Small workshops and laboratories load machines, sort parts and close lids by hand, at benches where people keep working. They need a six-axis collaborative robot arm with a two-finger gripper that stands on such a bench without a fence. One person should be able to carry it to another job.

It picks small, slightly oily metal parts out of trays set all round its foot, and it also screws on lids. People will bump into it and splash it. It must feel contact at the tool, and it must hold its load when the supply is cut. Users will swap the gripper for tools of their own. A separate control box supplies power through one cable.

| Target | Value |
|---|---|
| Volume | 2,000 a year |
| Payload, gripper included | 3 kg, centred up to 120 mm from the tool face |
| Parts | up to 1.5 kg and 40 mm wide |
| Reach | 500 mm from the base axis, fingers pointing down at bench level |
| Tool speed, swinging at full reach | at least 1 m/s |
| Repeatability | ±0.05 mm |
| Turning | all round at the base, endless at the tool |
| Force sensing at the tool | up to 30 N |
| Mass with gripper, without cable | at most 12.5 kg |
| Foot | inside a 150 mm circle |
| Bench | four M6 threads on a 110 mm circle; two 5 mm dowels on the same circle, midway between threads |
| Tool face | ISO 9409-1-50-4-M6 |
| Tool supply | 8-pin M8 socket, 24 V, 0.6 A |
| Supply | 48 V DC; 300 W for arm and control box together |
| Protection | IP54, indoors |
| Safety | ISO 10218-1, ISO/TS 15066 |
| Factory cost, gripper included, control box excluded | aim €8,000 |

The designer's answer:

**What the load asks of each axis**

The worst pose is the arm stretched level with the tool pointing outward. I estimate 1.2 kg for the elbow joint and 3.4 kg for everything beyond it.

The payload's centre can lie √(85² + 212²) = 229 mm from the wrist 1 axis. That gives 3 × 9.81 × 0.229 = 6.7 N m. The wrist's own parts add about 0.9, so wrist 1 needs 7.6 N m.

The elbow needs 9.81 × (3.4 × 0.22 + 3 × 0.442) = 20 N m. The shoulder needs 9.81 × (1.2 × 0.244 + 3.4 × 0.46 + 3 × 0.685) = 38 N m, or 39 with the tube between them. The base carries no weight torque on a level bench, only acceleration.

**Link lengths that reach the bench**

With the fingertips down at bench level, the wrist stands 92 + 155 = 247 mm high. The shoulder is at 152 mm. An upper arm of 243.55 mm and a forearm of 213.2 mm then span 447 mm horizontally. The wrist adds 85 mm forward and lies 131 mm to the side, so the tool reaches √(532² + 131²) = 548 mm. Links totalling 400 mm would reach only 492 mm.

The forearm runs beside the upper arm, 93 mm from axis to axis, so the elbow folds both ways. Beyond 160° wrist 1 nears the shoulder, and software stops it there.

**Six self-contained joints in three sizes**

Each joint is a complete drive in a T-shaped housing: the output is at one end, a cap at the other, and a neighbouring link joins at the side. A wrist with three crossing axes would simplify the kinematics. But a small joint is about 94 mm long, and three cannot share one centre without belts or bevel gears. I accept the offset wrist.

One joint size throughout would save tooling. Six large joints at about 2 kg each weigh 12 kg before foot, tubes and gripper, which breaks the mass limit. So there are two large joints, one medium and three small.

**Gear and motor**

A planetary gear with 3 arcminutes of play would let the tool wander 0.5 mm at full reach. A strain wave gear of 101:1 avoids that. Its crossed roller bearing takes the tilting load.

| | Large | Medium | Small |
|---|---|---|---|
| Gear size | 20 | 17 | 11 |
| Motor, N m | 0.80 | 0.42 | 0.16 |
| Output after seal drag and gear loss, N m | 54 | 28 | 9 |
| Needed, N m | 39 | 20 | 7.6 |

For the large joint: (0.8 − 0.04) × 101 × 0.7 = 54 N m. At 180°/s its motor turns at 317 rad/s and induces 317 × 0.125 = 40 V, which leaves room under 48 V. A size 14 gear at the elbow would bear about 11 N m as a mean, too little.

A second encoder reads the output directly. Its 18 bits make steps of 0.013 mm at the tool. Two readers face each other across the ring, so a sideways shift does not read as a turn.

**Holding on when the supply is cut**

A friction brake on the motor shaft would need a strong coil to pull its spring back all day. Instead a thin steel star sits on the shaft, and a sprung pin rises between its spokes when power goes. The solenoid works against less than 1 N.

A rigid catch would shock the gear, so the star slips between two bronze washers. In the large joint that is 2 × 0.3 × 90 N × 10.75 mm × 101 = 59 N m, above the 39 needed. The medium and small joints hold 30 and 10 N m at the same friction.

**Wires through a turning arm**

Supply and data run from board to board through centre tubes with bores of 10, 8 and 6 mm. Five axes turn at most one revolution each way, and their wires simply twist. Six slip rings would cost more and add contacts. Only axis 6 has one, because the tool must turn endlessly. Its four circuits carry supply and data to a board in the tool flange, which serves the M8 socket.

**Castings where the shape is complex, turning where it is round**

An arm has six housings, so 12,000 are needed a year. Milling a large one would start from a block of nearly 3 kg and leave walls of a few millimetres. Die casting in A380 with three slides serves the cost aim. All bores for gear, stator and rear bearing are then cut in one chucking, which keeps them in line. The elbow bend is cast too.

Foot, tubes, tool housing and tool plate are round, and are turned from 6061. The upper tube is 67 mm outside with a 61 mm bore. At 56 N m it sees 6 MPa, so stiffness sets its size.

Foot, joints, tubes, bend and tool housing all connect in the same way: a spigot in a collar, with eight or twelve radial screws and a pin that fixes the angle. Motor shafts, brake stars and pins are 42CrMo4. Caps are moulded in PC-ABS and stand on ribs on the housing's rim, so a bump does not reach the encoders.

**Keeping splashes out**

Each cap squeezes a foam gasket by a third. A PTFE ring and a stretched rubber band cover each joint's gap and screws. The foot has an O-ring, and the motor is parted from the gear's grease by a shaft seal.

**Feeling and gripping**

A 7075 flexure with three spokes joins the wrist to the tool plate and carries strain gauges. A tilt of 12 N m stresses it to about 100 MPa.

The gripper is bought: 50 mm stroke, 130 N at each finger, about 1.1 kg with its coupling. Fingers and rubber pads are our own. That leaves 1.9 kg for the part.

**Order of assembly and service**

Each joint is built and tested on the bench. Stator, shaft and gear enter from the output end; brake, board and encoders mostly from the cap end. The arm is then stacked from the foot upward, each link is plugged through its open cap, and the bands and caps go on. The slip ring can be changed with only a cap and the tool flange off.

**Check against the brief**

- Payload: met statically, at 39 of 54, 20 of 28 and 7.6 of 9 N m. The wrist gear's mean rating is also about 9 N m, so heavy duty cycles need a life test.
- Parts: met in mass and width, 1.9 kg and 50 mm. The grip isn't shown: 1.5 kg at rest needs a friction of 14.7 / 260 = 0.06, but oily pads, acceleration and a lid's torque must still be worked out.
- Reach: met, 548 mm.
- Speed: missed beside people, at 0.7 m/s. Met only while a scanner finds nobody within reach, at 3.14 rad/s × 0.5 m = 1.6 m/s. This stays open: the buyer must still choose between the scanner and the lower speeds.
- Repeatability: to be tested.
- Turning: met. The base turns 360° each way and axis 6 is endless.
- Force sensing: to be tested. 30 N along the axis strains the spokes by only about 30 microstrain.
- Mass: met, 11.1 kg.
- Foot: met, Ø128 mm, and Ø138 mm over the arm socket's nose. The cable's plug stands out further.
- Bench: met, four 6.6 mm holes on 110 mm and, midway, a 5 mm hole and slot. Tool face: met, four M6 on 50 mm, a 31.5 mm recess and a 6 mm pin hole.
- Tool supply: met, 24 V at 0.6 A.
- Supply: met at the arm, which is limited to 5.2 A, or 250 W. That leaves 50 W for the control box. Not all axes can have full torque and speed at once.
- IP54: to be tested.
- Safety standards: to be tested on the complete cell. At 1.6 m/s it would fail: half of the roughly 8.4 kg that the base swings and the 3 kg payload strike a chest (40 kg, 25 N/mm) with 1.6 × √(6.1 × 25,000) = 625 N, where ISO/TS 15066 allows 280. So the controller holds the tool to 0.7 m/s at most (273 N, so close that the moving mass must be weighed and the blow measured), and to 140 / √(7.2 × 75,000) = 0.19 m/s where those 7.2 kg could pin a hand (75 N/mm, 140 N) on the bench; only a scanner at the bench, at extra cost, frees the full speed while it finds nobody within reach. The fingers close with 130 of those 140 N, so their pinch is to be measured too.
- Holding the load: met by brake torque. But the motor may turn a third of a revolution, or half in a wrist, before the pin catches. That is 1.2° at the shoulder, or 15 mm at outstretched fingertips. Elbow and wrist 1 can add 10 and 8 mm, and slip adds more. This could crush a hand under the gripper, so the drive boards let their solenoids go and short the motor windings as the supply falls, which slows the sinking until the pins catch. The boards then live on the 1.2 J in their 1 mF: how long the short lasts, the force on a hand and the bridges' current from full speed are to be measured. The gripper's drive must keep its grip without power too, which is to be tested.
- Cost: not costed. Cast housings and a single slip ring serve it, but gears, motors and gripper must be quoted and summed before release.

Other weak spots:

- A full turn in a wrist's 89 mm wire passage, less the 12° that the bends take, is about 3,900° a metre if nothing outside it twists; the wires bear 3,950°. Wire life must be tested, and the wrists' range cut if it falls short.
- The six axes have no hard stops. After a joint is forced round without power, the user must confirm its turn count.
- Wrist 2 has a neck 18.7 mm longer than the other small joints, which costs a separate casting.
- The gears' bearing rings are made to drawing, which ties us to a supplier.

Neither arm nor gripper is released until the short has been measured from full speed, and the sinking gripper presses a hand with less than 140 N.

design.py (build123d, millimetres) builds the pieces and their assembly, and ends with product, the parts list, where each made piece names the folder of its shop programs. Its other words: bodies: what moves as one, the first standing still; joins: how the copies of a body hold; joints: a tree, each at 0 in the pose drawn; stops: copies that meet at the end of a range; couples: gears, screws, belts and cables; followers: pushed along until they touch; springs: their two ends; order: each copy with the way it comes from, and how far; show: about six seconds of the product at work; stands: false if it is held, hung or bolted down; mounted: what a wall, door or bench holds; part_of: the larger machine; yearly: how many are made in a year; spec: the ratings, loads, sizes and flows of such a product; drives: what moves each axis; tools: tool points with their payload; unit: two parts of one bought reducer or screw; harnesses: wires and cables with their ends, holds and runs, cut to length. Part 1 of 3:

FILE: design.py
"""Six-axis collaborative arm, 3 kg payload and 500 mm reach, with a two-finger gripper."""

from functools import cache
from math import cos, degrees, hypot, radians, sin, sqrt, tan

from build123d import *


# ---------------------------------------------------------------- axes
SHOULDER_HEIGHT = 151.85
UPPER_ARM = 243.55
FOREARM = 213.2
WRIST_OFFSET = 131.05
WRIST_PITCH = 85.35
TOOL_REACH = 92.1
UPPER_ARM_OFFSET = 120
FOREARM_OFFSET = 27
FOOT_TURN = 17
TOOL_TURN = 20
RATIO = 101

# ---------------------------------------------------------------- fits and threads
LEAD_IN = 0.5
EDGE = 0.3
SLIP = 0.04  # play of a spigot in its bore
TIGHT = 0.03  # interference of the wave generator on its ground seat
BEARING_TIGHT = 0.01  # k5 on the shaft
BEARING_PLAY = 0.02  # H7 in the bore
BOND = 0.04  # play of a bonded seat
STOCK = 0.6  # on the machined faces of die castings
DRAFT = 1.2
TAPER = 2 * tan(radians(DRAFT))
PITCH = {2: 0.4, 2.5: 0.45, 3: 0.5, 4: 0.7, 5: 0.8, 6: 1}
CLEARANCE = {2: 2.4, 2.5: 2.9, 3: 3.4, 4: 4.5, 5: 5.5, 6: 6.6}
CAP_HEAD = {2: (3.8, 1.5), 2.5: (4.5, 2), 3: (5.5, 2.5), 5: (8.5, 4), 6: (10, 5)}  # diameter, key
BUTTON_HEAD = {2.5: (4.7, 1.4, 1.5), 3: (5.7, 1.65, 2)}  # diameter, height, key
SUNK_HEAD = {2.5: (5.6, 1.5), 3: (6.72, 2), 4: (8.96, 2.5)}  # diameter, key
SUNK_BY = 0.2
KEY_PIN = (2.5, 6, 2.5)  # diameter, length, below the end of a collar; it clocks each connection
KEY_SLOT = (KEY_PIN[0] + 0.02, KEY_PIN[2] + 0.5)  # wide, deep to the centre of its round end
# Screws, spacers and nuts are set with thread locker, but for the cap screws, which go in dry: it would crack the caps.

# ---------------------------------------------------------------- common to all joints
COLLAR_LAP = 1.5  # a collar reaches so far into the mouth of the joint before it
SLIDE_RING_WALL = 1
BAND_WALL = 1.6
BAND_GAP = 0.2
BAND_STRETCH = 0.02
BULKHEAD = 6
DECK = 3
CAN_WALL = 2.5
RIB = 6.8
POST_ANGLES = (60, 180, 300)
LEAD_ANGLE = 22
LEAD_NOTCH = 7
WAVE_HEIGHT = 0.8
WAVE_PRELOAD = 0.4
WAVES = 4
SEAL_SUNK = 0.2  # the seal plate stays clear of the gear's flange
SEAL_LIP = 0.8  # the shaft seal is pressed against it
TUBE_COLLAR = (3, 1.2)  # wider than the centre tube, thick
TUBE_PLAY = 0.02  # of the centre tube in its encoder ring and bearing
HOLDER_WALL = 1.5
HOLDER_RELIEF = 0.5  # over the end of the centre tube
BUSH = (0.8, 3, 1.5)  # at both ends of the wires' way: narrower than the tube's bore, length in its seat, radius of its mouth
BUSH_FLANGE = (4, 2)  # wider than the tube's bore, thick
BUSH_TIGHT = 0.08
LINER = (0.25, 0.1, 1.1)  # in the centre tube: wall, play across and along
FRICTION_WASHER = 0.8
KEYWAY = 3  # two in the motor shaft, for the tabs of the friction washers
STAR_SPRING = (1.5, 2.6, 3)  # fitted height, free height, waves
NUT_PITCH = 0.5
NUT_HEIGHT = 3.5
NUT_MOUTH = 1.1
NUT_SLOT = (1.5, 1.2)  # wide, deep
STAR_THICK = 1.5
STAR_WAIST = 1.5  # of its hub ring, between the spokes
STAR_CATCH = 1.8  # its tips overlap the head of the pin
SPOKE = (5, 1.5, 6)  # wide at the root and at the tip, root radius
KEEPER = (4, 6, 1.3, 3, 4)  # shoulder screw over the brake pin: shoulder, head, its height, thread, its length
KEEPER_APART = (7.2, 0.9)  # from the pin, round the axis and outward: its head stays 1.1 outside the circle of the star's tips
BRAKE_BOSS = (6.6, 13.5, 1)  # on the motor can, for pin and keeper: thick, wide, above the deck
PIN_D = 4
PIN_STEM = 14
PIN_HEAD_D = 10
PIN_HEAD = 2
BRAKE_STROKE = 2.5
BRAKE_GAP = 1  # under the star, with the brake free
SPRING_D = 3.4
SPRING_WIRE = 0.25
SPRING_FITTED = 6
SOLENOID_D = 10
SOLENOID_LENGTH = 14
MOTOR_RING = 1.5
OUTPUT_RING = 3.5
RING_ROOM = 0.6  # under the tube's bearing, whose inner ring floats on the tube
SET_SCREW = (2, 6)
READER = (4, 4, 1.5)
READER_GAP = 0.5
BOARD_THICK = 1.6
BOARD_SPACER = 8
SPACER_STUD = 6
PLATE_THICK = 1.5
PLATE_ARM = 6
PLATE_BEND = 1.5
PLATE_TIP = 8  # keeps a cable tie on its tongue
SLIP_RING = (6.5, 6.3, 3)  # its capsule: diameter, length below and above the seat of its flange
SLIP_RING_FLANGE = (17, 1, 1.5)  # diameter, thick, length of its pilot
SLIP_RING_ROTOR = (4.5, 4, 3)  # diameter, length below the capsule, spindle
SLIP_RING_LUGS = (1.3, 7.2, 1.8)  # wide, across both, high
SLIP_RING_SCREW = (2, 4)
SLIP_RING_SCREWS = (12.5, (120, 300))  # circle, angles
SLIP_RING_TAP = (SLIP_RING_SCREW[0], SLIP_RING_SCREW[1] - SLIP_RING_FLANGE[1])
DRIVE_SLOT = (1.5, 1.6)  # across the end of the small centre tube, for the lugs: wide, deep
SOCKET_ANGLES = {"J1": 268, "J2": 213, "J3": 88, "J4": 116}  # side port, hollow shaft, motor, brake
GASKET_THICK = 2
GASKET_GAP = 1.35  # foam, squeezed by a third
GASKET_LAND = 1.4  # it covers so much of the housing's rim; the cap's ribs stand on the rest
GASKET_PLAY = 0.1
CAP_WALL = 2.4
CAP_FLOOR = 1.6
CAP_RIB = (1.2, 4.4)  # thick at the tip, from the housing's outside to their inner edge
CAP_RIB_ANGLES = (38, 80, 104, 128, 200, 226, 254, 280, 322, 342)  # clear of spacers, solenoid and wires
CAP_RIB_DRAFT = 0.5
RIB_NOTCH = (2.5, 1.5)  # in the elbow's board: radius, depth
CAP_PILOT = (3, 0.2)  # the ribs reach so far into the housing's bore, play across
CAP_HOLE_PLAY = 0.8  # round the shoulders of its screws

# ---------------------------------------------------------------- caps
CAP_DRAFT = 2
CAP_PROUD = 0.8
CAP_SEAM = 0.8
CAP_BEAD = (1.1, 3.5)  # stands out, high
CAP_PAD = (0.6, 16, 140)  # raised on the skirt of the elbow's cap: stands out, wide, angle
CAP_BLEND = 1.5  # round the screws' pockets
CAP_SCREW = (1.8, 4, 5)  # lengths of head, shoulder and thread
CAP_WASHER = (1.5, 1.15)  # rubber: thick, and when the screw's shoulder seats on its spacer


class Size:
    """One joint size. The origin is where the side port's axis (+x) meets the joint's; +z points to the cap."""

    def __init__(s, **sizes):
        vars(s).update(sizes)
        s.collar_height = s.band + COLLAR_LAP
        s.ring_z = s.band - SUNK_HEAD[s.screw][0] / 2 - 0.1
        s.mouth = s.collar + 2 * SLIDE_RING_WALL + 0.4
        s.flange_end = -s.out - s.band
        s.gear_face = -s.out + 0.5
        s.gear_seat = s.gear_face + s.spline_width + 0.5 + s.race_width + s.hat
        s.hub_end = s.gear_face - s.bearing_width - 4.8
        s.stack_bottom = s.gear_seat + s.seal[2] + 1 + s.winding
        s.stack_top = s.stack_bottom + s.stack
        s.roof = s.stack_top + s.winding + 1
        s.deck = s.roof + DECK
        s.bearing_seat = s.roof + s.bearing_width
        s.overhang = min(2, s.winding / 2)
        s.amps = round(s.motor_torque / s.torque_constant, 1)
        s.hub_top = s.bearing_seat + 2
        s.star = s.hub_top + 0.7
        s.star_top = s.star + STAR_THICK
        s.star_seat = s.nut_thread + 1
        s.ledge = s.star - FRICTION_WASHER
        s.clutch_top = s.star_top + FRICTION_WASHER
        s.nut = s.clutch_top + 0.6
        s.nut_lip = s.clutch_top + STAR_SPRING[0]
        s.nut_hub = s.encoder - 10
        s.shaft_end = s.nut + NUT_HEIGHT
        s.motor_ring = s.shaft_end - MOTOR_RING
        s.board = s.shaft_end + READER_GAP + READER[2]
        s.board_top = s.board + BOARD_THICK
        s.output_ring = s.board_top + READER[2] + READER_GAP
        s.tube_seat, s.tube_bore = s.tube - 1, s.tube - 3
        s.tube_bearing = s.output_ring + OUTPUT_RING + RING_ROOM
        s.tube_top = s.tube_bearing + s.steady[2]
        s.holder = s.steady[1] + 2 * HOLDER_WALL
        s.holder_top = s.tube_top + s.holder_rise
        s.bush_seat = s.tube_bore + 1.4
        s.liner = s.holder_top - s.hub_end - 2 * BUSH[1] - LINER[2]
        s.plate = s.board_top + BOARD_SPACER
        s.plate_top = s.plate + PLATE_THICK
        s.spacer_top = s.plate_top + s.cap_spacer
        s.cap_pocket = s.spacer_top + CAP_SCREW[1] - CAP_WASHER[1]
        s.cap_shoulder, s.cap_head = s.screw + 1, s.screw + 3
        s.brake_r = s.motor / 2 + 3.5
        s.star_tip = s.brake_r - PIN_HEAD_D / 2 + STAR_CATCH
        s.keeper_r = s.brake_r + KEEPER_APART[1]
        s.keeper_angle = s.brake_angle - degrees(2 * KEEPER_APART[0] / (s.brake_r + s.keeper_r))
        s.boss_top = s.deck + BRAKE_BOSS[2]
        s.keeper_seat = s.boss_top - STOCK
        s.keeper_length = round(s.star_top + 0.2 - s.keeper_seat)
        s.pin_top = s.star - BRAKE_GAP
        s.spring_seat = s.pin_top - PIN_HEAD - PIN_STEM - SPRING_FITTED
        s.guide_end = s.spring_seat + SPRING_FITTED - 2
        s.reader_r = s.encoder / 2 - 3
        s.board_r = s.post_r + 1.2 * s.screw + 0.1
        s.board_flat = s.brake_r - 2
        s.tongue = s.board_flat + 1.1 - PLATE_BEND
        s.tongue_drop = s.plate - PLATE_BEND - s.star_top - 1.8
        s.flange_head = s.flange_end + s.screw + 0.3


# wave, star_spring: thickness and newtons of a wave spring. steady: name, diameter and width of the centre tube's bearing.
LARGE = Size(
    name="Large", d=93, port=91, out=62, neck=50.5, band=7.5, blend=10, rim=31, slope=20,
    top=55.5, tilt=6, cap_edge=11, post_r=37, screw=3,
    wall=2.5, collar=87, spigot=80, ring_screws=12, cap_spacer=14,
    gear="20, high torque,", gear_d=86, race=70, flexspline=51, hat=3, race_width=16, spline_width=9.5,
    gear_circle=79, gear_screws=12, gear_start=15, gear_screw=25, flange_circle=62, flange_screw=20,
    motor=60, stack=18, winding=4.5, air_gap_d=41.5, rotor_bore=33, motor_torque=0.8, torque_constant=0.125,
    bearing="6804", journal=20, bearing_d=32, bearing_width=7, shoulder=23, tube=13, steady=("6701", 18, 4),
    seal=(28, 35, 4), seal_plate=71, encoder=34, brake_angle=155, socket_r=32, holder_rise=4,
    wave=(0.4, 48), nut_thread=17, clutch=25, star_spring=(0.38, 90), star_hub=25, spokes=3, tie=9.5,
    motor_plug="VH 3", motor_wire="AWG20 PTFE",
    rated=54, peak=56, speed=180)
MEDIUM = Size(
    name="Medium", d=77, port=75, out=50, neck=46, band=7.5, blend=9, rim=26, slope=20,
    top=52.5, tilt=2, cap_edge=13, post_r=31, screw=3,
    wall=2.5, collar=71, spigot=64, ring_screws=8, cap_spacer=10,
    gear=17, gear_d=72, race=57, flexspline=43, hat=2.5, race_width=12.5, spline_width=10.5,
    gear_circle=65.5, gear_screws=9, gear_start=0, gear_screw=20, flange_circle=50.5, flange_screw=20,
    motor=50, stack=14, winding=4, air_gap_d=34.5, rotor_bore=26, motor_torque=0.42, torque_constant=0.093,
    bearing="6803", journal=17, bearing_d=26, bearing_width=5, shoulder=19, tube=11, steady=("6700", 15, 4),
    seal=(22, 28, 4), seal_plate=57, encoder=30, brake_angle=146, socket_r=26.5, holder_rise=4,
    wave=(0.3, 42), nut_thread=14, clutch=21, star_spring=(0.28, 55), star_hub=21, spokes=3, tie=6.5,
    motor_plug="Nano-Fit 1x3", motor_wire="AWG22 PTFE",
    rated=28, peak=28, speed=180)
SMALL = Size(
    name="Small", d=64, port=62.5, out=44, neck=35, band=6.35, blend=6, rim=28.5, slope=10,
    top=43.5, tilt=2, cap_edge=9.5, post_r=25.3, screw=2.5,
    wall=2.2, collar=58.4, spigot=52, ring_screws=8, cap_spacer=10,
    gear=11, gear_d=58, race=44, flexspline=28, hat=2, race_width=10, spline_width=5.5,
    gear_circle=52.4, gear_screws=9, gear_start=0, gear_screw=16, flange_circle=37, flange_screw=16,
    motor=40, stack=12, winding=3, air_gap_d=26, rotor_bore=17, motor_torque=0.16, torque_constant=0.045,
    bearing="6802", journal=15, bearing_d=24, bearing_width=5, shoulder=16.5, tube=9, steady=("MR128", 12, 3.5),
    seal=(18, 24, 3), seal_plate=45, encoder=25, brake_angle=148, socket_r=21, holder_rise=7,
    wave=(0.25, 32), nut_thread=12, clutch=18, star_spring=(0.2, 22), star_hub=19, spokes=2, tie=5.5,
    motor_plug="Nano-Fit 1x3", motor_wire="AWG22 PTFE",
    rated=9, peak=12, speed=360)
SIZES = (LARGE, MEDIUM, SMALL)
LONG_NECK = WRIST_OFFSET - FOREARM_OFFSET - SMALL.out - SMALL.band  # wrist 2

# ---------------------------------------------------------------- foot
FOOT_D = 128
FOOT_RIM = 16
FOOT_HEIGHT = SHOULDER_HEIGHT + LARGE.flange_end
FOOT_CIRCLE = 110
FOOT_POCKET = 16.5  # round each bolt; its flanks stand square to each other
FOOT_SEAT = 20
FOOT_NOTCH = (6.5, 3)  # wide, high
FOOT_BORE = 78
FOOT_PIN = (5, 8.5)  # hole and slot for two locating pins
FOOT_RECESS = (100, 4)
COVER_RING = (80, 1.5)  # O-ring, squeezed by a fifth
COVER_THICK = 2
COVER_CIRCLE = 89
TIE_MOUNT = (19, 4.5)  # wide, high
INLET = (56, 32)  # seat of the arm socket: radius, height
INLET_THREAD = 16
INLET_PITCH = 1.5
INLET_SEAT = 28  # takes a 19 mm socket wrench, ISO 2725-1
ARM_SOCKET = (INLET_THREAD, 15, (19, 4.5), 13, 6)  # thread, tail, lock nut across flats and thick, nose, pins

# ---------------------------------------------------------------- tubes and elbow bend
UPPER_TUBE = (67, 61)  # outside, bore
FOREARM_TUBE = (54, 48)
TUBE_LAND = 2
FLARE_RUN = 0.9  # along the tube, for each mm outward
FLARE_RADIUS = 4
SPIGOT_WALL = 5
BEND_IN = UPPER_ARM_OFFSET - FOREARM_OFFSET + MEDIUM.flange_end
BEND_OUT = 41
BEND_WALL = 3.5
BEND_CORES = (85, 45)  # depths
UPPER_TUBE_LENGTH = UPPER_ARM - LARGE.neck - MEDIUM.neck
FOREARM_TUBE_LENGTH = FOREARM - BEND_OUT - SMALL.neck

# ---------------------------------------------------------------- tool flange; z runs from its band to the tool face
TOOL_D = 63
TOOL_LENGTH = TOOL_REACH + SMALL.flange_end
TOOL_CIRCLE = 50  # ISO 9409-1-50-4-M6
TOOL_RECESS = (31.5, 6.2)  # ISO 9409-1-50-4-M6
TOOL_PIN = (6, 6.2)  # ISO 9409-1-50-4-M6
TOOL_PLATE = 13
TOOL_GAP = 0.8
TOOL_PLATE_Z = TOOL_LENGTH - TOOL_PLATE
TOOL_SOCKET = (29, 11)  # seat of the M8 socket: radius, height
TOOL_FLAT = 15.5  # takes a 10 mm socket wrench, ISO 2725-1
TOOL_SINK = 7  # countersinks of the threads and the pin hole in the tool face
TOOL_LEDGE = (35, 5.5)  # bore, height
TOOL_ROOM = 48
TOOL_BOARD_CIRCLE = 40.6
TOOL_BOARD_HOLE = 9
FLEXURE_D = 59
FLEXURE_RIM = FLEXURE_D - 2 * SLIP
FLEXURE_THICK = 5
FLEXURE_Z = TOOL_PLATE_Z - FLEXURE_THICK - 3.5
FLEXURE_CIRCLE = 53.4
FLEXURE_SCREW = 10
FLEXURE_KEY = 180  # angle of the pin that clocks the flexure
FLEXURE_HUB = 24
FLEXURE_SPOKE = 6
FLEXURE_PILOT = 1.5
HUB_CIRCLE = 15
HUB_PIN = (3, 8, 3)  # diameter, length, length in the tool plate
HUB_PIN_CIRCLE = 17
SEAL_SPIGOT = (FLEXURE_D + 0.4, 0.5)  # centres the sensor's seal

# ---------------------------------------------------------------- gripper; z runs from the tool face to the fingertips
GRIPPER_D = 75
GRIPPER_WAIST = 55
GRIPPER_END = 108
COUPLING = 11
GRIPPER_CIRCLE = 66
GRIPPER_SEAT = 34
GRIPPER_SCREW = 30
STROKE = 50
RACK = (8.6, 8, 36)  # off centre, wide, long
PINION = (6, 12)  # diameter, length
FINGER = (20, 5, 42)  # wide, thick, long
FINGER_PAD = 1
GRIP = 130  # newtons at each finger
FINGER_TIP = 15
FINGER_ROOT = GRIPPER_END + 5
FINGER_SCREWS = (11, 8)  # apart, from the root
FINGER_SCREW = 8
JAW_LUG = (4, 17)  # thick, long
OUTLET_ANGLE = -50


# ================================================================ helpers
def polar(r, angle, z=0):
    return (r * cos(radians(angle)), r * sin(radians(angle)), z)


def spaced(count, start=0):
    return [start + k * 360 / count for k in range(count)]


def corners(section):
    """(radius, z) of a closed turned section of (diameter, z) or (diameter, z, chamfer) points."""
    plain = [(p[0] / 2, p[1]) for p in section]
    points = []
    for k, (r, z) in enumerate(plain):
        if len(section[k]) == 2:
            points.append((r, z))
            continue
        for r1, z1 in (plain[k - 1], plain[(k + 1) % len(plain)]):
            part = section[k][2] / hypot(r1 - r, z1 - z)
            points.append((r + (r1 - r) * part, z + (z1 - z) * part))
    return points


def half(section, plane=Plane.XZ):
    """The sketch of a turned section."""
    with BuildSketch(plane) as sketch:
        with BuildLine():
            Polyline(*corners(section), close=True)
        make_face()
    return sketch.sketch


def turned(section):
    with BuildPart() as part:
        revolve(half(section), Axis.Z)
    return part.part


def ring(bore, d, z0, z1):
    return [(bore, z0), (d, z0), (d, z1), (bore, z1)]


def blind_hole(d, depth, drill_d, drill_depth):
    """A tapped or reamed hole from z = 0 downward, with the drilled hole beyond it."""
    point = drill_d / 2 / tan(radians(59))
    return turned([(0, -drill_depth - point), (drill_d, -drill_depth), (drill_d, -depth), (d, -depth), (d, 1), (0, 1)])


def tap_depths(d, reach):
    """Depths of the thread and of the drilled hole for a screw that reaches so far in."""
    return round(reach + 1.7 * PITCH[d], 1), round(reach + 3.5 * PITCH[d], 1)


def tapped(d, reach):
    thread, drilled = tap_depths(d, reach)
    return blind_hole(d, thread, d - PITCH[d], drilled)


def countersunk(d, depth):
    head, hole = SUNK_HEAD[d][0] + 2 * SUNK_BY, CLEARANCE[d]
    return turned([(0, -depth), (hole, -depth), (hole, (hole - head) / 2), (head + 2, 1), (0, 1)])


def radial(r, angle, z):
    """A place on a cylinder whose z points outward."""
    return Location(Plane(polar(r, angle, z), x_dir=(0, 0, 1), z_dir=polar(1, angle)))


def ring_angles(s):
    return spaced(s.ring_screws, 180 / s.ring_screws)


def ring_places(s, d, z):
    return [radial(d / 2, a, z) for a in ring_angles(s)]


def circle_places(d, angles, z, down=False):
    return [Pos(polar(d / 2, a, z)) * Rot(180 * down, 0, 0) for a in angles]


def frame(origin, z, x):
    return Location(Plane(origin, x_dir=x, z_dir=z))


# ================================================================ the screwed connection
RING_SCREW = 8


def ring_reach(s):
    """How far a radial screw goes into the spigot."""
    return RING_SCREW + SUNK_BY - (s.collar - s.spigot) / 2


def collar_section(s):
    """From the shoulder on z = 0 over the collar and down its bore."""
    return [(s.collar, 0), (s.collar, s.collar_height, EDGE), (s.spigot, s.collar_height, LEAD_IN), (s.spigot, -0.5)]


def collar_cast(s):
    high, d = s.collar_height + STOCK, s.collar + 2 * STOCK
    return turned([(0, 0), (d + high * TAPER, 0), (d, high), (0, high)])


def collar_cut(s):
    """What the lathe takes off a cast collar."""
    return turned([(s.d + 20, 0), *collar_section(s), (s.spigot - 4, -2.5), (0, -2.5), (0, 15), (s.d + 20, 15)])


def collar_core(s, depth):
    top, d = s.collar_height + STOCK + 1, s.spigot - 2 * STOCK
    return turned([(0, -depth), (d - (top + depth) * TAPER, -depth), (d, top), (0, top)])


def collar_holes(s, at=Location(), key=0):
    """The countersunk holes, and at the angle "key" the open slot for the spigot's pin."""
    hole, (wide, deep) = countersunk(s.screw, (s.collar - s.spigot) / 2 + 1), KEY_SLOT
    with BuildPart() as slot:
        with BuildSketch(Plane(radial(s.spigot / 2 - 1, key, s.collar_height))):
            SlotCenterToCenter(2 * deep, wide)
        extrude(amount=(s.collar - s.spigot) / 2 + 2)
    return [at * slot.part, *[at * place * hole for place in ring_places(s, s.collar, s.ring_z)]]


KEY_HOLE = (KEY_PIN[0] - 0.02, KEY_PIN[1] / 2, KEY_PIN[0] - 0.2, KEY_PIN[1] / 2 + 0.5)  # diameters and depths, reamed and drilled


def key_place(s, angle=0):
    """On a spigot whose end lies on z = 0."""
    return radial(s.spigot / 2, angle, s.collar_height - KEY_PIN[2])


def spigot_holes(s, z):
    hole = tapped(s.screw, ring_reach(s))
    return [place * hole for place in ring_places(s, s.spigot, z)]


# ================================================================ housings and caps
def sloped(z, angle):
    """A plane that rises toward the side port."""
    a = radians(angle)
    return Plane((0, 0, z), x_dir=(cos(a), 0, sin(a)), z_dir=(-sin(a), 0, cos(a)))


def rim_plane(s):
    return sloped(s.rim, s.slope)


def port_frame(neck):
    return frame((neck, 0, 0), (1, 0, 0), (0, 0, 1))


def board_posts(s):
    """As cast"""
    post = turned([(0, s.deck), (2 * s.screw + 0.7, s.deck), (2 * s.screw, s.board + STOCK), (0, s.board + STOCK)])
    return [Pos(polar(s.post_r, a)) * post for a in POST_ANGLES]


@cache
def housing_outside(s, neck):
    """The blended T with its machining stock."""
    with BuildPart() as tee:
        Cylinder(s.d / 2, 2 * s.d, rotation=(0, 0, 180))
        with BuildSketch(Plane(port_frame(0))):
            Circle(s.port / 2)
        extrude(amount=s.d)
        fillet([e for e in tee.edges() if e.geom_type not in (GeomType.LINE, GeomType.CIRCLE)], s.blend)
        split(bisect_by=rim_plane(s), keep=Keep.BOTTOM)
        split(bisect_by=Plane.XY.offset(-s.out - STOCK), keep=Keep.TOP)
        split(bisect_by=Plane.YZ.offset(neck + STOCK), keep=Keep.BOTTOM)
        add([port_frame(neck) * collar_cast(s), *board_posts(s)])
    return tee.part


def barrel_bore(s, z):
    return s.d - 2 * s.wall - (s.rim + 5 - z) * TAPER


@cache
def gear_core(s):
    """The cast bores for gear, stator and rear bearing"""
    steps = [(s.gear_d, s.gear_seat - STOCK), (s.motor, s.stack_top - STOCK), (s.motor - 2, s.roof - STOCK),
             (s.bearing_d, s.bearing_seat - STOCK), (s.bearing_d - 4, s.hub_top)]
    z = -s.out - STOCK - 1
    section = [(0, z)]
    for d, top in steps:
        section += [(d - 2 * STOCK, z), (d - 2 * STOCK - (top - z) * 1.5 * TAPER, top)]
        z = top
    return turned([*section, (0, z)])


@cache
def cap_core(s):
    """The room round and above the motor can, less ribs and posts"""
    floor, can, hub = s.gear_seat + BULKHEAD, s.motor + 2 * CAN_WALL, s.bearing_d + 2 * CAN_WALL
    with BuildPart() as room:
        revolve(half([(0, s.hub_top), (hub, s.hub_top, 0.8), (hub + 0.6, s.deck, 0.8), (can, s.deck),
                      (can + (s.deck - floor) * TAPER, floor, 0.6), (barrel_bore(s, floor), floor),
                      (barrel_bore(s, s.top), s.top), (0, s.top)], Plane.XZ.rotated((0, 0, 180))), Axis.Z)
        with BuildSketch(Plane.XY.offset(s.deck)):
            for a in POST_ANGLES:
                with Locations(Rot(0, 0, a) * Pos(s.motor / 2, 0)):
                    Rectangle((s.d - s.motor) / 2, RIB, align=(Align.MIN, Align.CENTER))
        extrude(amount=floor - s.deck - 1, taper=-DRAFT, mode=Mode.SUBTRACT)
        with BuildSketch(Plane.XY.offset(s.boss_top)):
            with Locations(Rot(0, 0, (s.brake_angle + s.keeper_angle) / 2) * Pos(s.motor / 2 + BRAKE_BOSS[0], 0)):
                RectangleRounded(BRAKE_BOSS[0] + 2, BRAKE_BOSS[1], BRAKE_BOSS[0] / 2, align=(Align.MAX, Align.CENTER))
        extrude(amount=floor - s.boss_top - 1, taper=-DRAFT, mode=Mode.SUBTRACT)
        add(board_posts(s), mode=Mode.SUBTRACT)
        with BuildSketch(Plane.XY.offset(s.board - 1)):  # webs from the posts to the wall
            for a in POST_ANGLES:
                with Locations(Rot(0, 0, a) * Pos(s.post_r, 0)):
                    Rectangle(s.d / 2 - s.post_r, 2 * s.screw - 0.6, align=(Align.MIN, Align.CENTER))
        extrude(amount=s.deck - s.board, taper=-DRAFT, mode=Mode.SUBTRACT)
        with BuildSketch(Plane.XY.offset(s.stack_top + 0.5)):  # way out for the motor leads
            with Locations(Rot(0, 0, LEAD_ANGLE) * Pos(s.motor / 2, 0)):
                RectangleRounded(9, LEAD_NOTCH, 1)
        extrude(amount=s.deck - s.stack_top + 1, taper=-2 * DRAFT)
    return room.part


@cache
def port_core(s, neck):
    """The side opening; the wall round the gear stays"""
    floor = s.gear_seat + BULKHEAD
    with BuildPart() as core:
        add(port_frame(neck) * collar_core(s, neck))
        revolve(half([(0, -s.out), (s.d - 0.4, -s.out), (s.d - 0.4, floor - 2), (barrel_bore(s, floor), floor),
                      (barrel_bore(s, s.top), s.top), (0, s.top)], Plane.XZ.rotated((0, 0, 180))), Axis.Z, mode=Mode.SUBTRACT)
    return core.part


def housing_bore(s):
    """From the mouth inward: gear, seal plate, stator, end windings, rear bearing"""
    plate, bearing = s.gear_seat + SEAL_SUNK + s.seal[2], s.bearing_d + BEARING_PLAY
    return [(s.mouth, -s.out, EDGE), (s.mouth, -s.out + 4), (s.gear_d, -s.out + 6), (s.gear_d, s.gear_seat),
            (s.seal_plate, s.gear_seat, EDGE), (s.seal_plate, plate), (s.motor + BOND, plate, LEAD_IN), (s.motor + BOND, s.stack_top),
            (s.motor - 2, s.stack_top), (s.motor - 2, s.roof), (bearing, s.roof, EDGE), (bearing, s.bearing_seat),
            (s.bearing_d - 4, s.bearing_seat), (s.bearing_d - 4, s.hub_top + 1)]


def gear_angles(s):
    return spaced(s.gear_screws, s.gear_start)


def make_housing(s, neck=None):
    neck = neck or s.neck
    with BuildPart() as housing:
        add(housing_outside(s, neck))
        for core in (cap_core(s), port_core(s, neck)):
            add(core, mode=Mode.SUBTRACT)
        revolve(half([(0, -s.out - 2), (s.d + 1, -s.out - 2), (s.d + 1, -s.out + 0.9), (s.d - 0.8, -s.out), *housing_bore(s),
                      (0, s.hub_top + 1)]),
                Axis.Z, mode=Mode.SUBTRACT)
        add(port_frame(neck) * collar_cut(s), mode=Mode.SUBTRACT)
        add(collar_holes(s, port_frame(neck)), mode=Mode.SUBTRACT)
        with Locations(*circle_places(s.gear_circle, gear_angles(s), s.gear_seat + BULKHEAD / 2)):
            Cylinder(s.screw / 2, BULKHEAD + 2, mode=Mode.SUBTRACT)
        with Locations(*circle_places(2 * s.post_r, POST_ANGLES, s.board + 1)):
            Cylinder(s.screw + 0.3, 2, mode=Mode.SUBTRACT)
        add([p * tapped(s.screw, SPACER_STUD - BOARD_THICK) for p in circle_places(2 * s.post_r, POST_ANGLES, s.board)], mode=Mode.SUBTRACT)
        guide = [(0, s.spring_seat), (PIN_D - 0.2, s.spring_seat), (PIN_D - 0.2, s.guide_end), (PIN_D, s.guide_end),
                 (PIN_D, s.boss_top + 1), (0, s.boss_top + 1)]
        add(Pos(polar(s.brake_r, s.brake_angle)) * turned(guide), mode=Mode.SUBTRACT)
        keeper = Pos(polar(s.keeper_r, s.keeper_angle, s.keeper_seat))
        add(keeper * turned(ring(0, KEEPER[0] + 0.2, 0, STOCK + 1)), mode=Mode.SUBTRACT)
        add(keeper * tapped(*KEEPER[3:]), mode=Mode.SUBTRACT)
    return housing.part


def cap_dome(s, inset):
    """A drafted wall under a rounded top that leans a little away from the side port."""
    lean = tan(radians(CAP_DRAFT))
    r = s.d / 2 + CAP_PROUD - inset
    with BuildPart() as dome:
        Cone(r + s.rim * lean, r - (s.top + 10 - s.rim) * lean, s.top + 10, align=(Align.CENTER, Align.CENTER, Align.MIN))
        split(bisect_by=sloped(s.top - inset, s.tilt), keep=Keep.BOTTOM)
        fillet(dome.edges().filter_by(GeomType.ELLIPSE), s.cap_edge - inset)
    return dome.part


def scallops(s, z, wide):
    """Round the three cap screws from z upward, open toward the rim."""
    with BuildPart() as scallop:
        with BuildSketch(Plane.XY.offset(z)):
            with Locations((s.post_r + 7, 0)):
                SlotCenterToCenter(14, wide)
        extrude(amount=20, taper=-CAP_DRAFT)
    return [Rot(0, 0, a) * scallop.part for a in POST_ANGLES]


def cap_pad(s):
    proud, wide, angle = CAP_PAD
    with BuildPart() as pad:
        with BuildSketch(Plane.YZ.rotated((0, 0, angle))):
            Trapezoid(wide + 2, s.top - s.cap_edge - 2, 90 - CAP_DRAFT, align=(Align.CENTER, Align.MIN))
        extrude(amount=s.d)
        add(cap_dome(s, -proud), mode=Mode.INTERSECT)
    return pad.part


@cache
def cap_outside(s):
    seat, lean = rim_plane(s).offset(CAP_SEAM), tan(radians(CAP_DRAFT))
    r = s.d / 2 + CAP_PROUD + CAP_BEAD[0]
    with BuildPart() as dome:
        add(cap_dome(s, 0))
        add(scallops(s, s.cap_pocket, s.cap_head + CAP_HOLE_PLAY), mode=Mode.SUBTRACT)
        fillet(dome.edges(Select.NEW).filter_by(lambda e: e.center().Z > s.cap_pocket + 0.01), CAP_BLEND)
    with BuildPart() as cap:
        Cone(r + s.rim * lean, r - (s.top + 10 - s.rim) * lean, s.top + 10, align=(Align.CENTER, Align.CENTER, Align.MIN))
        split(bisect_by=seat.offset(CAP_BEAD[1]), keep=Keep.BOTTOM)
        fillet(cap.edges().filter_by(GeomType.ELLIPSE), 1.5)
        add(dome.part)
        if s is MEDIUM:
            add(cap_pad(s))
        split(bisect_by=seat, keep=Keep.TOP)
    return cap.part


@cache
def cap_room(s):
    """The hollow of a cap with the gasket's rebate and three screw holes"""
    lean, r = tan(radians(CAP_DRAFT)), s.d / 2 + CAP_PROUD
    with BuildPart() as room:
        Cone(r + s.rim * lean, r - (s.top + 10 - s.rim) * lean, s.top + 10, align=(Align.CENTER, Align.CENTER, Align.MIN))
        split(bisect_by=rim_plane(s).offset(GASKET_GAP), keep=Keep.BOTTOM)
        add(cap_dome(s, CAP_WALL))
        add(scallops(s, s.cap_pocket - CAP_FLOOR, s.cap_head + CAP_HOLE_PLAY + 2 * CAP_FLOOR), mode=Mode.SUBTRACT)
        with Locations(*circle_places(2 * s.post_r, POST_ANGLES, s.cap_pocket - CAP_FLOOR)):
            Cylinder((s.cap_shoulder + CAP_HOLE_PLAY) / 2, 2 * CAP_FLOOR)
    return room.part


@cache
def cap_ribs(s):
    """They stand on the housing's rim and centre the cap in its bore, so that a push on the cap goes into the housing.
    The spacers, which carry the encoders, only hold it down through rubber washers"""
    (thick, inward), (deep, play) = CAP_RIB, CAP_PILOT
    with BuildPart() as ribs:
        for a in CAP_RIB_ANGLES:
            tip = s.rim + polar(s.d / 2 - s.wall, a)[0] * tan(radians(s.slope)) - deep
            with BuildSketch(Plane(Rot(0, 0, a) * Pos(s.d / 2 - inward, 0, tip))):
                Rectangle(inward, thick, align=(Align.MIN, Align.CENTER))
            extrude(amount=s.top + 5 - tip, taper=-CAP_RIB_DRAFT)
        add(cap_dome(s, CAP_WALL - 0.4), mode=Mode.INTERSECT)
        wall = turned([(barrel_bore(s, 0) - play, 0), (2 * s.d, 0), (2 * s.d, s.top), (barrel_bore(s, s.top) - play, s.top)])
        add(wall.split(rim_plane(s), Keep.BOTTOM), mode=Mode.SUBTRACT)
        gasket = turned(ring(s.d - 2 * (GASKET_LAND + GASKET_PLAY), 2 * s.d, 0, s.top))
        add(gasket.split(rim_plane(s).offset(GASKET_GAP), Keep.BOTTOM), mode=Mode.SUBTRACT)
        chamfer([rib.faces().sort_by(Axis.Z)[0].edges().filter_by(GeomType.CIRCLE)[0] for rib in ribs.solids()], LEAD_IN)
    return ribs.part


def make_cap(s):
    with BuildPart() as cap:
        add(cap_outside(s))
        add(cap_room(s), mode=Mode.SUBTRACT)
        add(cap_ribs(s))
    return cap.part


def make_gasket(s):
    """Closed-cell foam, self-adhesive toward the cap. Its outside fills the cap's rebate, which the draft sets off centre"""
    outer, inner, slope = s.d / 2 + CAP_PROUD - GASKET_PLAY, s.d / 2 - GASKET_LAND, radians(s.slope)
    with BuildPart() as gasket:
        with BuildSketch():
            with Locations((-outer * tan(slope) * tan(radians(CAP_DRAFT)), 0)):
                Ellipse(outer / cos(slope), outer)
            Ellipse(inner / cos(slope), inner, mode=Mode.SUBTRACT)
        extrude(amount=GASKET_THICK)
    return gasket.part


def slide_ring_section(s):
    return ring(s.collar, s.collar + 2 * SLIDE_RING_WALL, 0, s.collar_height - BAND_GAP)


SLIDE_RING_SLIT = 1.5


def make_slide_ring(s):
    """A split ring that covers the radial screws and runs in the mouth of the joint"""
    with BuildPart() as slide:
        revolve(half(slide_ring_section(s)), Axis.Z)
        with Locations((s.collar / 2, 0, 0)):
            Box(6, SLIDE_RING_SLIT, 3 * s.band, mode=Mode.SUBTRACT)
    return slide.part


def band_section(s, on_tube=False):
    """A splash guard, stretched over a joint's slide ring or a tube's collar; its bore is drawn unstretched"""
    d = s.collar + 2 * (SLIDE_RING_WALL + BAND_WALL)
    if on_tube:
        return ring(s.collar * (1 - BAND_STRETCH), d, 0, s.collar_height)
    return ring((s.collar + 2 * SLIDE_RING_WALL) * (1 - BAND_STRETCH), d, 0, s.band - BAND_GAP)


def make_band(s, on_tube=False):
    return turned(band_section(s, on_tube))


# ================================================================ made pieces inside a joint
def output_flange_section(s):
    lip, floor, hub = s.flange_end + s.collar_height, s.gear_face - s.bearing_width - WAVE_HEIGHT, s.hub_end + TUBE_COLLAR[1]
    return [(s.tube + BOND, hub, EDGE), (s.bearing_d + 1, hub), (s.bearing_d + 6, s.flange_end),
            (s.spigot - SLIP, s.flange_end, LEAD_IN), (s.spigot - SLIP, lip), (s.collar, lip), (s.collar, lip + 1.5, EDGE),
            (s.race + SLIP, lip + 1.5, EDGE), (s.race + SLIP, s.gear_face), (s.bearing_d + BEARING_PLAY, s.gear_face, EDGE),
            (s.bearing_d + BEARING_PLAY, floor), (s.tube + BOND, floor)]


def counterbore(d):
    return CAP_HEAD[d][0] + 0.5


def make_output_flange(s):
    with BuildPart() as flange:
        revolve(half(output_flange_section(s)), Axis.Z)
        with Locations(*circle_places(s.flange_circle, spaced(s.ring_screws), s.flange_end, down=True)):
            CounterBoreHole(CLEARANCE[s.screw] / 2, counterbore(s.screw) / 2, s.flange_head - s.flange_end)
        add(spigot_holes(s, s.flange_end + s.ring_z), mode=Mode.SUBTRACT)
        add(Pos(0, 0, s.flange_end) * key_place(s) * blind_hole(*KEY_HOLE), mode=Mode.SUBTRACT)
    return flange.part


def centre_tube_section(s):
    """Guards the wires from the motor shaft. The output encoder stops on its shoulder, and its end runs in a bearing."""
    d, collar, seat = s.tube + TUBE_COLLAR[0], s.hub_end + TUBE_COLLAR[1], s.tube_seat - TUBE_PLAY
    floor = s.hub_end + BUSH[1] + 0.2
    return [(s.bush_seat, s.hub_end, EDGE), (d, s.hub_end), (d, collar), (s.tube, collar), (s.tube, s.output_ring), (seat, s.output_ring),
            (seat, s.tube_top, EDGE), (s.tube_bore, s.tube_top, EDGE), (s.tube_bore, floor), (s.bush_seat, floor)]


def make_centre_tube(s):
    with BuildPart() as tube:
        revolve(half(centre_tube_section(s)), Axis.Z)
        if s is SMALL:
            with Locations((0, 0, s.tube_top)):
                Box(DRIVE_SLOT[0], s.tube, 2 * DRIVE_SLOT[1], mode=Mode.SUBTRACT)
    return tube.part


def bearing_holder_section(s):
    """Bonded into the wire plate; it holds the centre tube's bearing, and above it a wire bush or the slip ring."""
    seat, low, roof, flange = s.steady[1] + BEARING_PLAY, s.tube_bearing + 0.5, s.tube_top + HOLDER_RELIEF, s.holder + 3
    return [(seat, low, EDGE), (s.holder, low, EDGE), (s.holder, s.plate_top), (flange, s.plate_top), (flange, s.holder_top, LEAD_IN),
            (s.bush_seat, s.holder_top, EDGE), (s.bush_seat, roof), (seat - 1.2, roof), (seat - 1.2, s.tube_top), (seat, s.tube_top)]


def make_bearing_holder(s):
    with BuildPart() as holder:
        revolve(half(bearing_holder_section(s)), Axis.Z)
        if s is SMALL:
            add([p * tapped(*SLIP_RING_TAP) for p in circle_places(*SLIP_RING_SCREWS, s.holder_top)], mode=Mode.SUBTRACT)
    return holder.part


def wire_bush_section(s):
    (narrower, length, _), (wider, thick) = BUSH, BUSH_FLANGE
    bore, d, flange = s.tube_bore - narrower, s.bush_seat + BUSH_TIGHT, s.tube_bore + wider
    return [(bore, -length), (d, -length, EDGE), (d, 0), (flange, 0), (flange, thick, EDGE), (bore, thick)]


def make_wire_bush(s):
    """The wires bend over its rounded mouth; its flange seats on z = 0."""
    with BuildPart() as bush:
        revolve(half(wire_bush_section(s)), Axis.Z)
        fillet(bush.edges().filter_by(GeomType.CIRCLE).group_by(Axis.Z)[-1].sort_by(SortBy.RADIUS)[0], BUSH[2])
    return bush.part


def make_wire_liner(s):
    """Lies between the two bushes, and keeps the wires off the turning aluminium."""
    d = s.tube_bore - LINER[1]
    return turned(ring(d - 2 * LINER[0], d, 0, s.liner))


def motor_shaft_section(s):
    """From the gear end: front bearing, wave generator, seal, rotor, rear bearing, brake star, nut."""
    z0, cam, rotor = s.gear_face - s.bearing_width, s.gear_face + s.spline_width, s.stack_bottom - s.overhang
    seat, star = s.journal + BEARING_TIGHT, s.star_seat - 0.06
    return [(s.tube + 1, z0), (seat, z0, EDGE), (seat, s.gear_face), (s.shoulder + TIGHT, s.gear_face, EDGE), (s.shoulder + TIGHT, cam),
            (s.seal[0], cam, EDGE), (s.seal[0], rotor - 1.5), (s.rotor_bore + 3, rotor - 1.5), (s.rotor_bore + 3, rotor),
            (s.rotor_bore - BOND, rotor), (s.rotor_bore - BOND, s.stack_top + 2), (s.shoulder, s.stack_top + 3), (s.shoulder, s.roof),
            (seat, s.roof), (seat, s.ledge, EDGE / 2), (star, s.ledge), (star, s.nut), (s.nut_thread, s.nut),
            (s.nut_thread, s.shaft_end, EDGE), (s.tube + 1, s.shaft_end)]


def make_motor_shaft(s):
    with BuildPart() as shaft:
        revolve(half(motor_shaft_section(s)), Axis.Z)
        with Locations((0, 0, s.shaft_end)):
            Box(KEYWAY, s.encoder, 2 * (s.shaft_end - s.ledge), mode=Mode.SUBTRACT)
    return shaft.part


def brake_nut_section(s):
    mouth, pilot, hub = s.nut_thread + SLIP, star_spring(s)[0] - 0.2, s.nut_hub - BOND
    return [(mouth, s.nut), (pilot, s.nut), (pilot, s.nut_lip), (s.nut_hub + 3, s.nut_lip), (s.nut_hub + 3, s.motor_ring),
            (hub, s.motor_ring), (hub, s.shaft_end, EDGE), (s.nut_thread, s.shaft_end), (s.nut_thread, s.nut + NUT_MOUTH),
            (mouth, s.nut + NUT_MOUTH)]


def make_brake_nut(s):
    """Seats on the shaft's shoulder, presses the wave spring on the star's friction washers, and carries the motor encoder."""
    with BuildPart() as nut:
        revolve(half(brake_nut_section(s)), Axis.Z)
        with Locations((0, 0, s.shaft_end)):
            Box(NUT_SLOT[0], s.encoder, 2 * NUT_SLOT[1], mode=Mode.SUBTRACT)
    return nut.part


def seal_plate_section(s):
    d, (_, bore, width) = s.seal_plate - SLIP, s.seal
    return [(bore, 0, EDGE), (d, 0), (d, width, LEAD_IN), (bore + 3, width), (bore + 3, width + SEAL_LIP), (bore - 2, width + SEAL_LIP),
            (bore - 2, width), (bore, width)]


def make_seal_plate(s):
    return turned(seal_plate_section(s))


def make_brake_star(s):
    """Light; its tapered spokes and its waisted hub spring. Stopped from full speed, its own energy stresses it
    to 800, 630 and 930 MPa; at 50 HRC it yields at 1500."""
    tip, hub, bore, (root, end, radius) = s.star_tip, s.star_hub / 2, s.star_seat / 2 + 0.1, SPOKE
    with BuildPart() as star:
        with BuildSketch() as outline:
            Circle(hub)
            for a in spaced(s.spokes):
                Polygon((hub - 1, -root / 2), (tip, -end / 2), (tip, end / 2), (hub - 1, root / 2), rotation=a, align=None)
            fillet(outline.vertices().filter_by(lambda v: hypot(v.X, v.Y) < hub + 0.1), radius)
            fillet(outline.vertices().filter_by(lambda v: hypot(v.X, v.Y) > tip), LEAD_IN)
            with PolarLocations(bore + STAR_WAIST, s.spokes, 180 / s.spokes):
                Rectangle(hub, 2 * sqrt(hub**2 - (bore + STAR_WAIST) ** 2), align=(Align.MIN, Align.CENTER), mode=Mode.SUBTRACT)
            Circle(bore, mode=Mode.SUBTRACT)
        extrude(amount=STAR_THICK)
    return star.part


def make_friction_washer(s):
    """One on each side of the star; its two tabs lie in the shaft's keyways, so that only the star slips."""
    with BuildPart() as washer:
        with BuildSketch():
            Circle(s.clutch / 2)
            Circle(s.star_seat / 2 + 0.05, mode=Mode.SUBTRACT)
            with PolarLocations(s.star_seat / 2, 2, 90):
                RectangleRounded(s.star_seat - s.tube - 1.2, KEYWAY - 0.2, 0.4)
        extrude(amount=FRICTION_WASHER)
    return washer.part


BRAKE_PIN_SECTION = [(0, 0), (PIN_D - 0.06, 0, EDGE), (PIN_D - 0.06, PIN_STEM, LEAD_IN), (PIN_HEAD_D, PIN_STEM),
                     (PIN_HEAD_D, PIN_STEM + PIN_HEAD, EDGE), (0, PIN_STEM + PIN_HEAD)]


def make_brake_pin():
    return turned(BRAKE_PIN_SECTION)


def make_brake_spring():
    """0.7 N with the brake free, 0.3 N with the pin in the star; drawn as a tube"""
    return turned(ring(SPRING_D - 2 * SPRING_WIRE, SPRING_D, 0, SPRING_FITTED))


def make_drive_board(s):
    """The flat lets the wires up from the side port; the solenoid hangs in the large notch."""
    with BuildPart() as board:
        with BuildSketch():
            Circle(s.board_r)
            split(bisect_by=Plane.YZ.offset(s.board_flat), keep=Keep.BOTTOM)
            Circle(s.tube / 2 + 1, mode=Mode.SUBTRACT)
            with Locations(Rot(0, 0, s.brake_angle) * Pos(s.brake_r + 10, 0)):
                SlotCenterToCenter(20, SOLENOID_D + 1, mode=Mode.SUBTRACT)
            with Locations(*[polar(s.post_r, a) for a in POST_ANGLES]):
                Circle(s.screw / 2 + 0.1, mode=Mode.SUBTRACT)
            if s is MEDIUM:  # the ribs on the deep side of its cap pass the board
                with Locations(*[polar(s.board_r + RIB_NOTCH[0] - RIB_NOTCH[1], a) for a in CAP_RIB_ANGLES if 90 < a < 270]):
                    Circle(RIB_NOTCH[0], mode=Mode.SUBTRACT)
        extrude(amount=BOARD_THICK)
    return board.part


def tongues(s):
    """For the cable ties at the side port and beside plug J2: angle, radius of the bend, down or up, length to the wider tip, and in all."""
    return [(0, s.tongue, -1, 4, s.tongue_drop), (SOCKET_ANGLES["J2"], s.socket_r - 7, 1, s.tie + 0.5, s.tie + 2.5)]


def wire_plate_outline(s):
    arms = [(s.post_r, a) for a in POST_ANGLES] + [(s.brake_r, s.brake_angle)]
    with BuildSketch() as outline:
        Circle(s.encoder / 2 + 1)
        for angle, r, *_ in tongues(s):
            Rectangle(r, PLATE_ARM, rotation=angle, align=(Align.MIN, Align.CENTER))
        for r, a in arms:
            with Locations(Rot(0, 0, a) * Pos(r / 2, 0)):
                SlotCenterToCenter(r, 2 * s.screw + 1)
        Circle(s.holder / 2 + 0.1, mode=Mode.SUBTRACT)
        with Locations(*[polar(r, a) for r, a in arms]):
            Circle(CLEARANCE[s.screw] / 2, mode=Mode.SUBTRACT)
    return outline.sketch


def make_wire_plate(s):
    """Centred by the tube's bearing, then clamped. It carries the solenoid; the long tongue keeps the wires off the star."""
    with BuildPart() as plate:
        extrude(wire_plate_outline(s), amount=PLATE_THICK)
        for angle, r, side, neck, length in tongues(s):
            z = PLATE_THICK / 2 + side * (PLATE_THICK / 2 + PLATE_BEND)
            with BuildSketch(Plane(radial(r, angle, PLATE_THICK / 2))):
                Rectangle(PLATE_THICK, PLATE_ARM)
            revolve(axis=Axis(polar(r, angle, z), polar(side, angle - 90)), revolution_arc=90)
            for start, end, wide in ((0, neck, PLATE_ARM), (neck, length, PLATE_TIP)):
                with BuildSketch(Plane(Rot(0, 0, angle) * Pos(r + PLATE_BEND, 0, z + side * start))):
                    Rectangle(PLATE_THICK, wide, align=(Align.MIN, Align.CENTER))
                extrude(amount=side * (end - start))
    return plate.part


# ================================================================ bought units inside a joint
def make_flexspline(s):
    """Hat type; its flange is held between the housing and the outer ring."""
    d, teeth, flange = s.flexspline, s.gear_face + s.spline_width, s.gear_seat - s.hat
    with BuildPart() as hat:
        revolve(half([(d - 1.4, s.gear_face + 0.7), (d, s.gear_face + 0.7), (d, teeth), (d - 0.6, teeth + 0.5),
                      (d - 0.6, s.gear_seat - 1, 0.6),
                      (s.race - 3, s.gear_seat - 1), (s.race, flange), (s.gear_d - SLIP, flange), (s.gear_d - SLIP, s.gear_seat, LEAD_IN),
                      (s.race - 3, s.gear_seat), (s.race - 4, s.gear_seat - 0.6), (d - 1.4, s.gear_seat - 0.6, 0.8)]), Axis.Z)
        with Locations(*circle_places(s.gear_circle, gear_angles(s), s.gear_seat)):
            Hole(CLEARANCE[s.screw] / 2)
    return hat.part


def make_roller_outer_ring(s):
    top = s.gear_seat - s.hat
    bottom, middle = top - s.race_width, top - s.race_width / 2 + 1
    with BuildPart() as outer:
        revolve(half([(s.race + 3.4, bottom), (s.gear_d - SLIP, bottom), (s.gear_d - SLIP, top), (s.race + 0.1, top),
                      (s.race + 0.1, middle + 2),
                      (s.race + 4.1, middle), (s.race + 0.1, middle - 2), (s.race + 0.1, bottom + 2.5), (s.race + 3.4, bottom + 2.5)]),
                Axis.Z)
        with Locations(*circle_places(s.gear_circle, gear_angles(s), top)):
            Hole(CLEARANCE[s.screw] / 2)
    return outer.part

def make_roller_inner_ring(s):
    """With its crossed rollers, as a ridge that runs in the outer ring's groove"""
    bottom, middle = s.gear_face + s.spline_width, s.gear_seat - s.hat - s.race_width / 2 + 1
    with BuildPart() as inner:
        revolve(half([(s.flexspline + 2, bottom), (s.race, bottom), (s.race, middle - 2), (s.race + 4, middle), (s.race, middle + 2),
                      (s.race, bottom + s.race_width), (s.flexspline + 2, bottom + s.race_width)]), Axis.Z)
        with Locations(*circle_places(s.flange_circle, spaced(s.ring_screws), bottom, down=True)):
            Hole(s.screw / 2, 3 * s.screw)
    return inner.part


def make_roller_seal(s):
    z = s.gear_seat - s.hat - s.race_width
    return turned([(s.race - 0.5, z), (s.race + 3.4, z + 0.6), (s.race + 3.4, z + 2.5), (s.race + 2, z + 2.5), (s.race + 2, z + 1.2),
                   (s.race - 0.5, z + 0.4)])


def make_circular_spline(s):
    top = s.gear_face + s.spline_width
    with BuildPart() as spline:
        revolve(half([(s.flexspline + 0.1, s.gear_face), (s.race, s.gear_face, LEAD_IN), (s.race, top), (s.flexspline + 0.1, top)]), Axis.Z)
        with Locations(*circle_places(s.flange_circle, spaced(s.ring_screws), top)):
            Hole(CLEARANCE[s.screw] / 2)
    return spline.part


def make_wave_generator(s):
    """The cam in its thin ball bearing, drawn round"""
    d, z0, z1 = s.flexspline - 1.5, s.gear_face + 1, s.gear_face + s.spline_width
    return turned([(s.shoulder, z0), (d - 7, z0), (d - 7, z0 + 1), (d - 2, z0 + 1), (d - 2, z0), (d, z0),
                   (d, z1), (d - 2, z1), (d - 2, z1 - 1), (d - 7, z1 - 1), (d - 7, z1), (s.shoulder, z1, EDGE)])


def make_stator(s):
    with BuildPart() as stack:
        with BuildSketch(Plane.XY.offset(s.stack_bottom)):
            Circle(s.motor / 2)
            Circle(s.air_gap_d / 2, mode=Mode.SUBTRACT)
            with PolarLocations(s.air_gap_d / 2, 12):
                Rectangle(2.4, 1.2, mode=Mode.SUBTRACT)
        extrude(amount=s.stack)
        chamfer(stack.edges().sort_by(SortBy.LENGTH)[-2:], EDGE)
    return stack.part


def make_end_winding(s):
    bore, d = s.air_gap_d + 2.6, s.motor - 4
    with BuildPart() as coils:
        revolve(half([(bore, 0), (d, 0), (d, s.winding, 1), (bore, s.winding, 1)]), Axis.Z)
        with Locations((0, 0, s.winding)):
            with PolarLocations((bore + d) / 4, 12):
                Box(d - bore, 0.8, s.winding, mode=Mode.SUBTRACT)
    return coils.part


def make_magnet_rotor(s):
    d, z0, z1 = s.air_gap_d - 0.8, s.stack_bottom - s.overhang, s.stack_top + s.overhang
    with BuildPart() as rotor:
        revolve(half([(s.rotor_bore, z0, EDGE), (d, z0), (d, z1), (s.rotor_bore, z1)]), Axis.Z)
        with Locations((0, 0, (z0 + z1) / 2)):
            with PolarLocations(d / 2, 14):
                Box(4, 0.5, z1 - z0, mode=Mode.SUBTRACT)
    return rotor.part


def ball_track(bore, d, width, play=0.0):
    """The balls, as a ridge of the inner ring in a groove of the outer"""
    track, ball = bore + 0.32 * (d - bore) + play, min(1, (d - bore) / 6)
    return [(track, 0), (track, width / 2 - ball), (track + 2 * ball, width / 2), (track, width / 2 + ball), (track, width)]


def make_bearing_inner(bore, d, width):
    edge = min(EDGE, (d - bore) / 25)
    return turned([(bore, 0, edge), *ball_track(bore, d, width), (bore, width, edge)])


def make_bearing_outer(bore, d, width):
    edge = min(EDGE, (d - bore) / 25)
    return turned([(d, 0, edge), *ball_track(bore, d, width, 0.06), (d, width, edge)])


def bearing_spring(s):
    return (s.bearing_d - 4.4, s.bearing_d - 0.4)


def star_spring(s):
    return (s.star_seat + 1, s.clutch)


def make_wave_spring(diameters, thick, height, waves):
    """Drawn a little higher than the room that it is pressed into."""
    middle = (height - thick) / 2
    rise = middle + WAVE_PRELOAD / 2
    edges = [Edge.make_spline([polar(d / 2, a, middle + rise * cos(radians(waves * a))) for a in spaced(12 * waves)], periodic=True)
             for d in diameters]
    with BuildPart() as washer:
        extrude(Face.make_surface_from_curves(*edges), amount=thick, dir=(0, 0, 1))
    return washer.part


def make_shaft_seal(s):
    bore, d, width = s.seal
    return turned([(bore, 0.4), (bore + 1.6, 0.4), (bore + 2.6, width - 1), (d - 2, width - 1), (d - 2, 0), (d, 0), (d, width),
                   (bore + 1.4, width), (bore, 0.9)])


def make_motor_encoder_ring(s):
    return turned([(s.nut_hub, 0, EDGE), (s.encoder, 0), (s.encoder, MOTOR_RING), (s.nut_hub, MOTOR_RING)])


def make_output_encoder_ring(s):
    """The tube's shoulder sets its gap, and a set screw holds it. Two readers face each other across the axis,
    and their mean is free of the ring's run-out, play and sideways shift."""
    with BuildPart() as encoder:
        revolve(half([(s.tube_seat, 0, EDGE / 2), (s.encoder, 0), (s.encoder, OUTPUT_RING), (s.tube_seat, OUTPUT_RING)]), Axis.Z)
        with Locations(radial(s.encoder / 2, 0, OUTPUT_RING / 2)):
            Hole(SET_SCREW[0] / 2, s.encoder / 2)
    return encoder.part


def make_encoder_reader():
    with BuildPart() as reader:
        Box(*READER, align=(Align.CENTER, Align.CENTER, Align.MIN))
    return reader.part


ARMATURE = (5, 4, 1.5)  # diameter, length, the wall that it stops on
SOLENOID_THREAD = 4.5


def make_solenoid(s):
    """Tubular; it hangs from its back face on z = 0."""
    d, length, wall = ARMATURE
    low = wall - SOLENOID_LENGTH
    high = low + length + BRAKE_STROKE
    return turned([(2.1, -SOLENOID_LENGTH), (SOLENOID_D, -SOLENOID_LENGTH, EDGE), (SOLENOID_D, 0), (s.screw, 0),
                   (s.screw, -SOLENOID_THREAD),
                   (0, -SOLENOID_THREAD), (0, high), (d + 0.1, high), (d + 0.1, low), (2.1, low)])


def make_plunger():
    """Switched on: its rod holds the brake pin down."""
    d, length, wall = ARMATURE
    low, tip = wall - SOLENOID_LENGTH, SMALL.pin_top - SMALL.plate
    return turned([(0, tip), (2, tip, EDGE), (2, low), (d, low), (d, low + length), (0, low + length)])


def make_slip_ring_stator():
    """Its flange seats on z = 0 and is screwed to the bearing holder of axis 6."""
    (d, below, above), (flange, thick, pilot) = SLIP_RING, SLIP_RING_FLANGE
    bore, spigot = SLIP_RING_ROTOR[2] + 0.1, SMALL.bush_seat - 0.1
    with BuildPart() as stator:
        revolve(half([(0, 0), (bore, 0), (bore, -below), (d, -below, EDGE), (d, -pilot), (spigot, -pilot, EDGE), (spigot, 0), (flange, 0),
                      (flange, thick), (d, thick), (d, above, EDGE), (0, above)]), Axis.Z)
        with Locations(*circle_places(*SLIP_RING_SCREWS, thick)):
            Hole(CLEARANCE[SLIP_RING_SCREW[0]] / 2)
    return stator.part


ROTOR_END = -SLIP_RING[1] - SLIP_RING_ROTOR[1]


def make_slip_ring_rotor():
    """It hangs free in the centre tube, whose slot turns it by two lugs."""
    (d, _, spindle), top = SLIP_RING_ROTOR, -SLIP_RING[1] - 0.1
    with BuildPart() as rotor:
        revolve(half([(0, ROTOR_END), (d, ROTOR_END, LEAD_IN), (d, top), (spindle, top), (spindle, -0.1), (0, -0.1)]), Axis.Z)
        with BuildSketch(Plane.XY.offset(top)):
            SlotOverall(SLIP_RING_LUGS[1], SLIP_RING_LUGS[0], rotation=90)
        extrude(amount=-SLIP_RING_LUGS[2])
    return rotor.part


# ================================================================ foot, tubes and elbow bend
RING_SEAT = (COVER_RING[0] + 2 * COVER_RING[1], FOOT_RECESS[1] + 0.8 * COVER_RING[1])
FOOT_SECTION = [(FOOT_RECESS[0], 0), (FOOT_D, 0, LEAD_IN), (FOOT_D, FOOT_RIM), (LARGE.port, FOOT_HEIGHT), *collar_section(LARGE),
                (FOOT_BORE, -1.5), (FOOT_BORE, RING_SEAT[1]), RING_SEAT, (RING_SEAT[0], FOOT_RECESS[1]), FOOT_RECESS]
FOOT_SECTION[4:9] = [(d, z + FOOT_HEIGHT, *edge) for d, z, *edge in FOOT_SECTION[4:9]]
FOOT_BOLTS = spaced(4, 45)
COVER_SCREWS = spaced(6, 30)
COVER_SCREW = 8
INLET_ANGLE = 90  # the collar's slot lies above the socket
INLET_PLACE = radial(INLET[0], INLET_ANGLE, INLET[1])
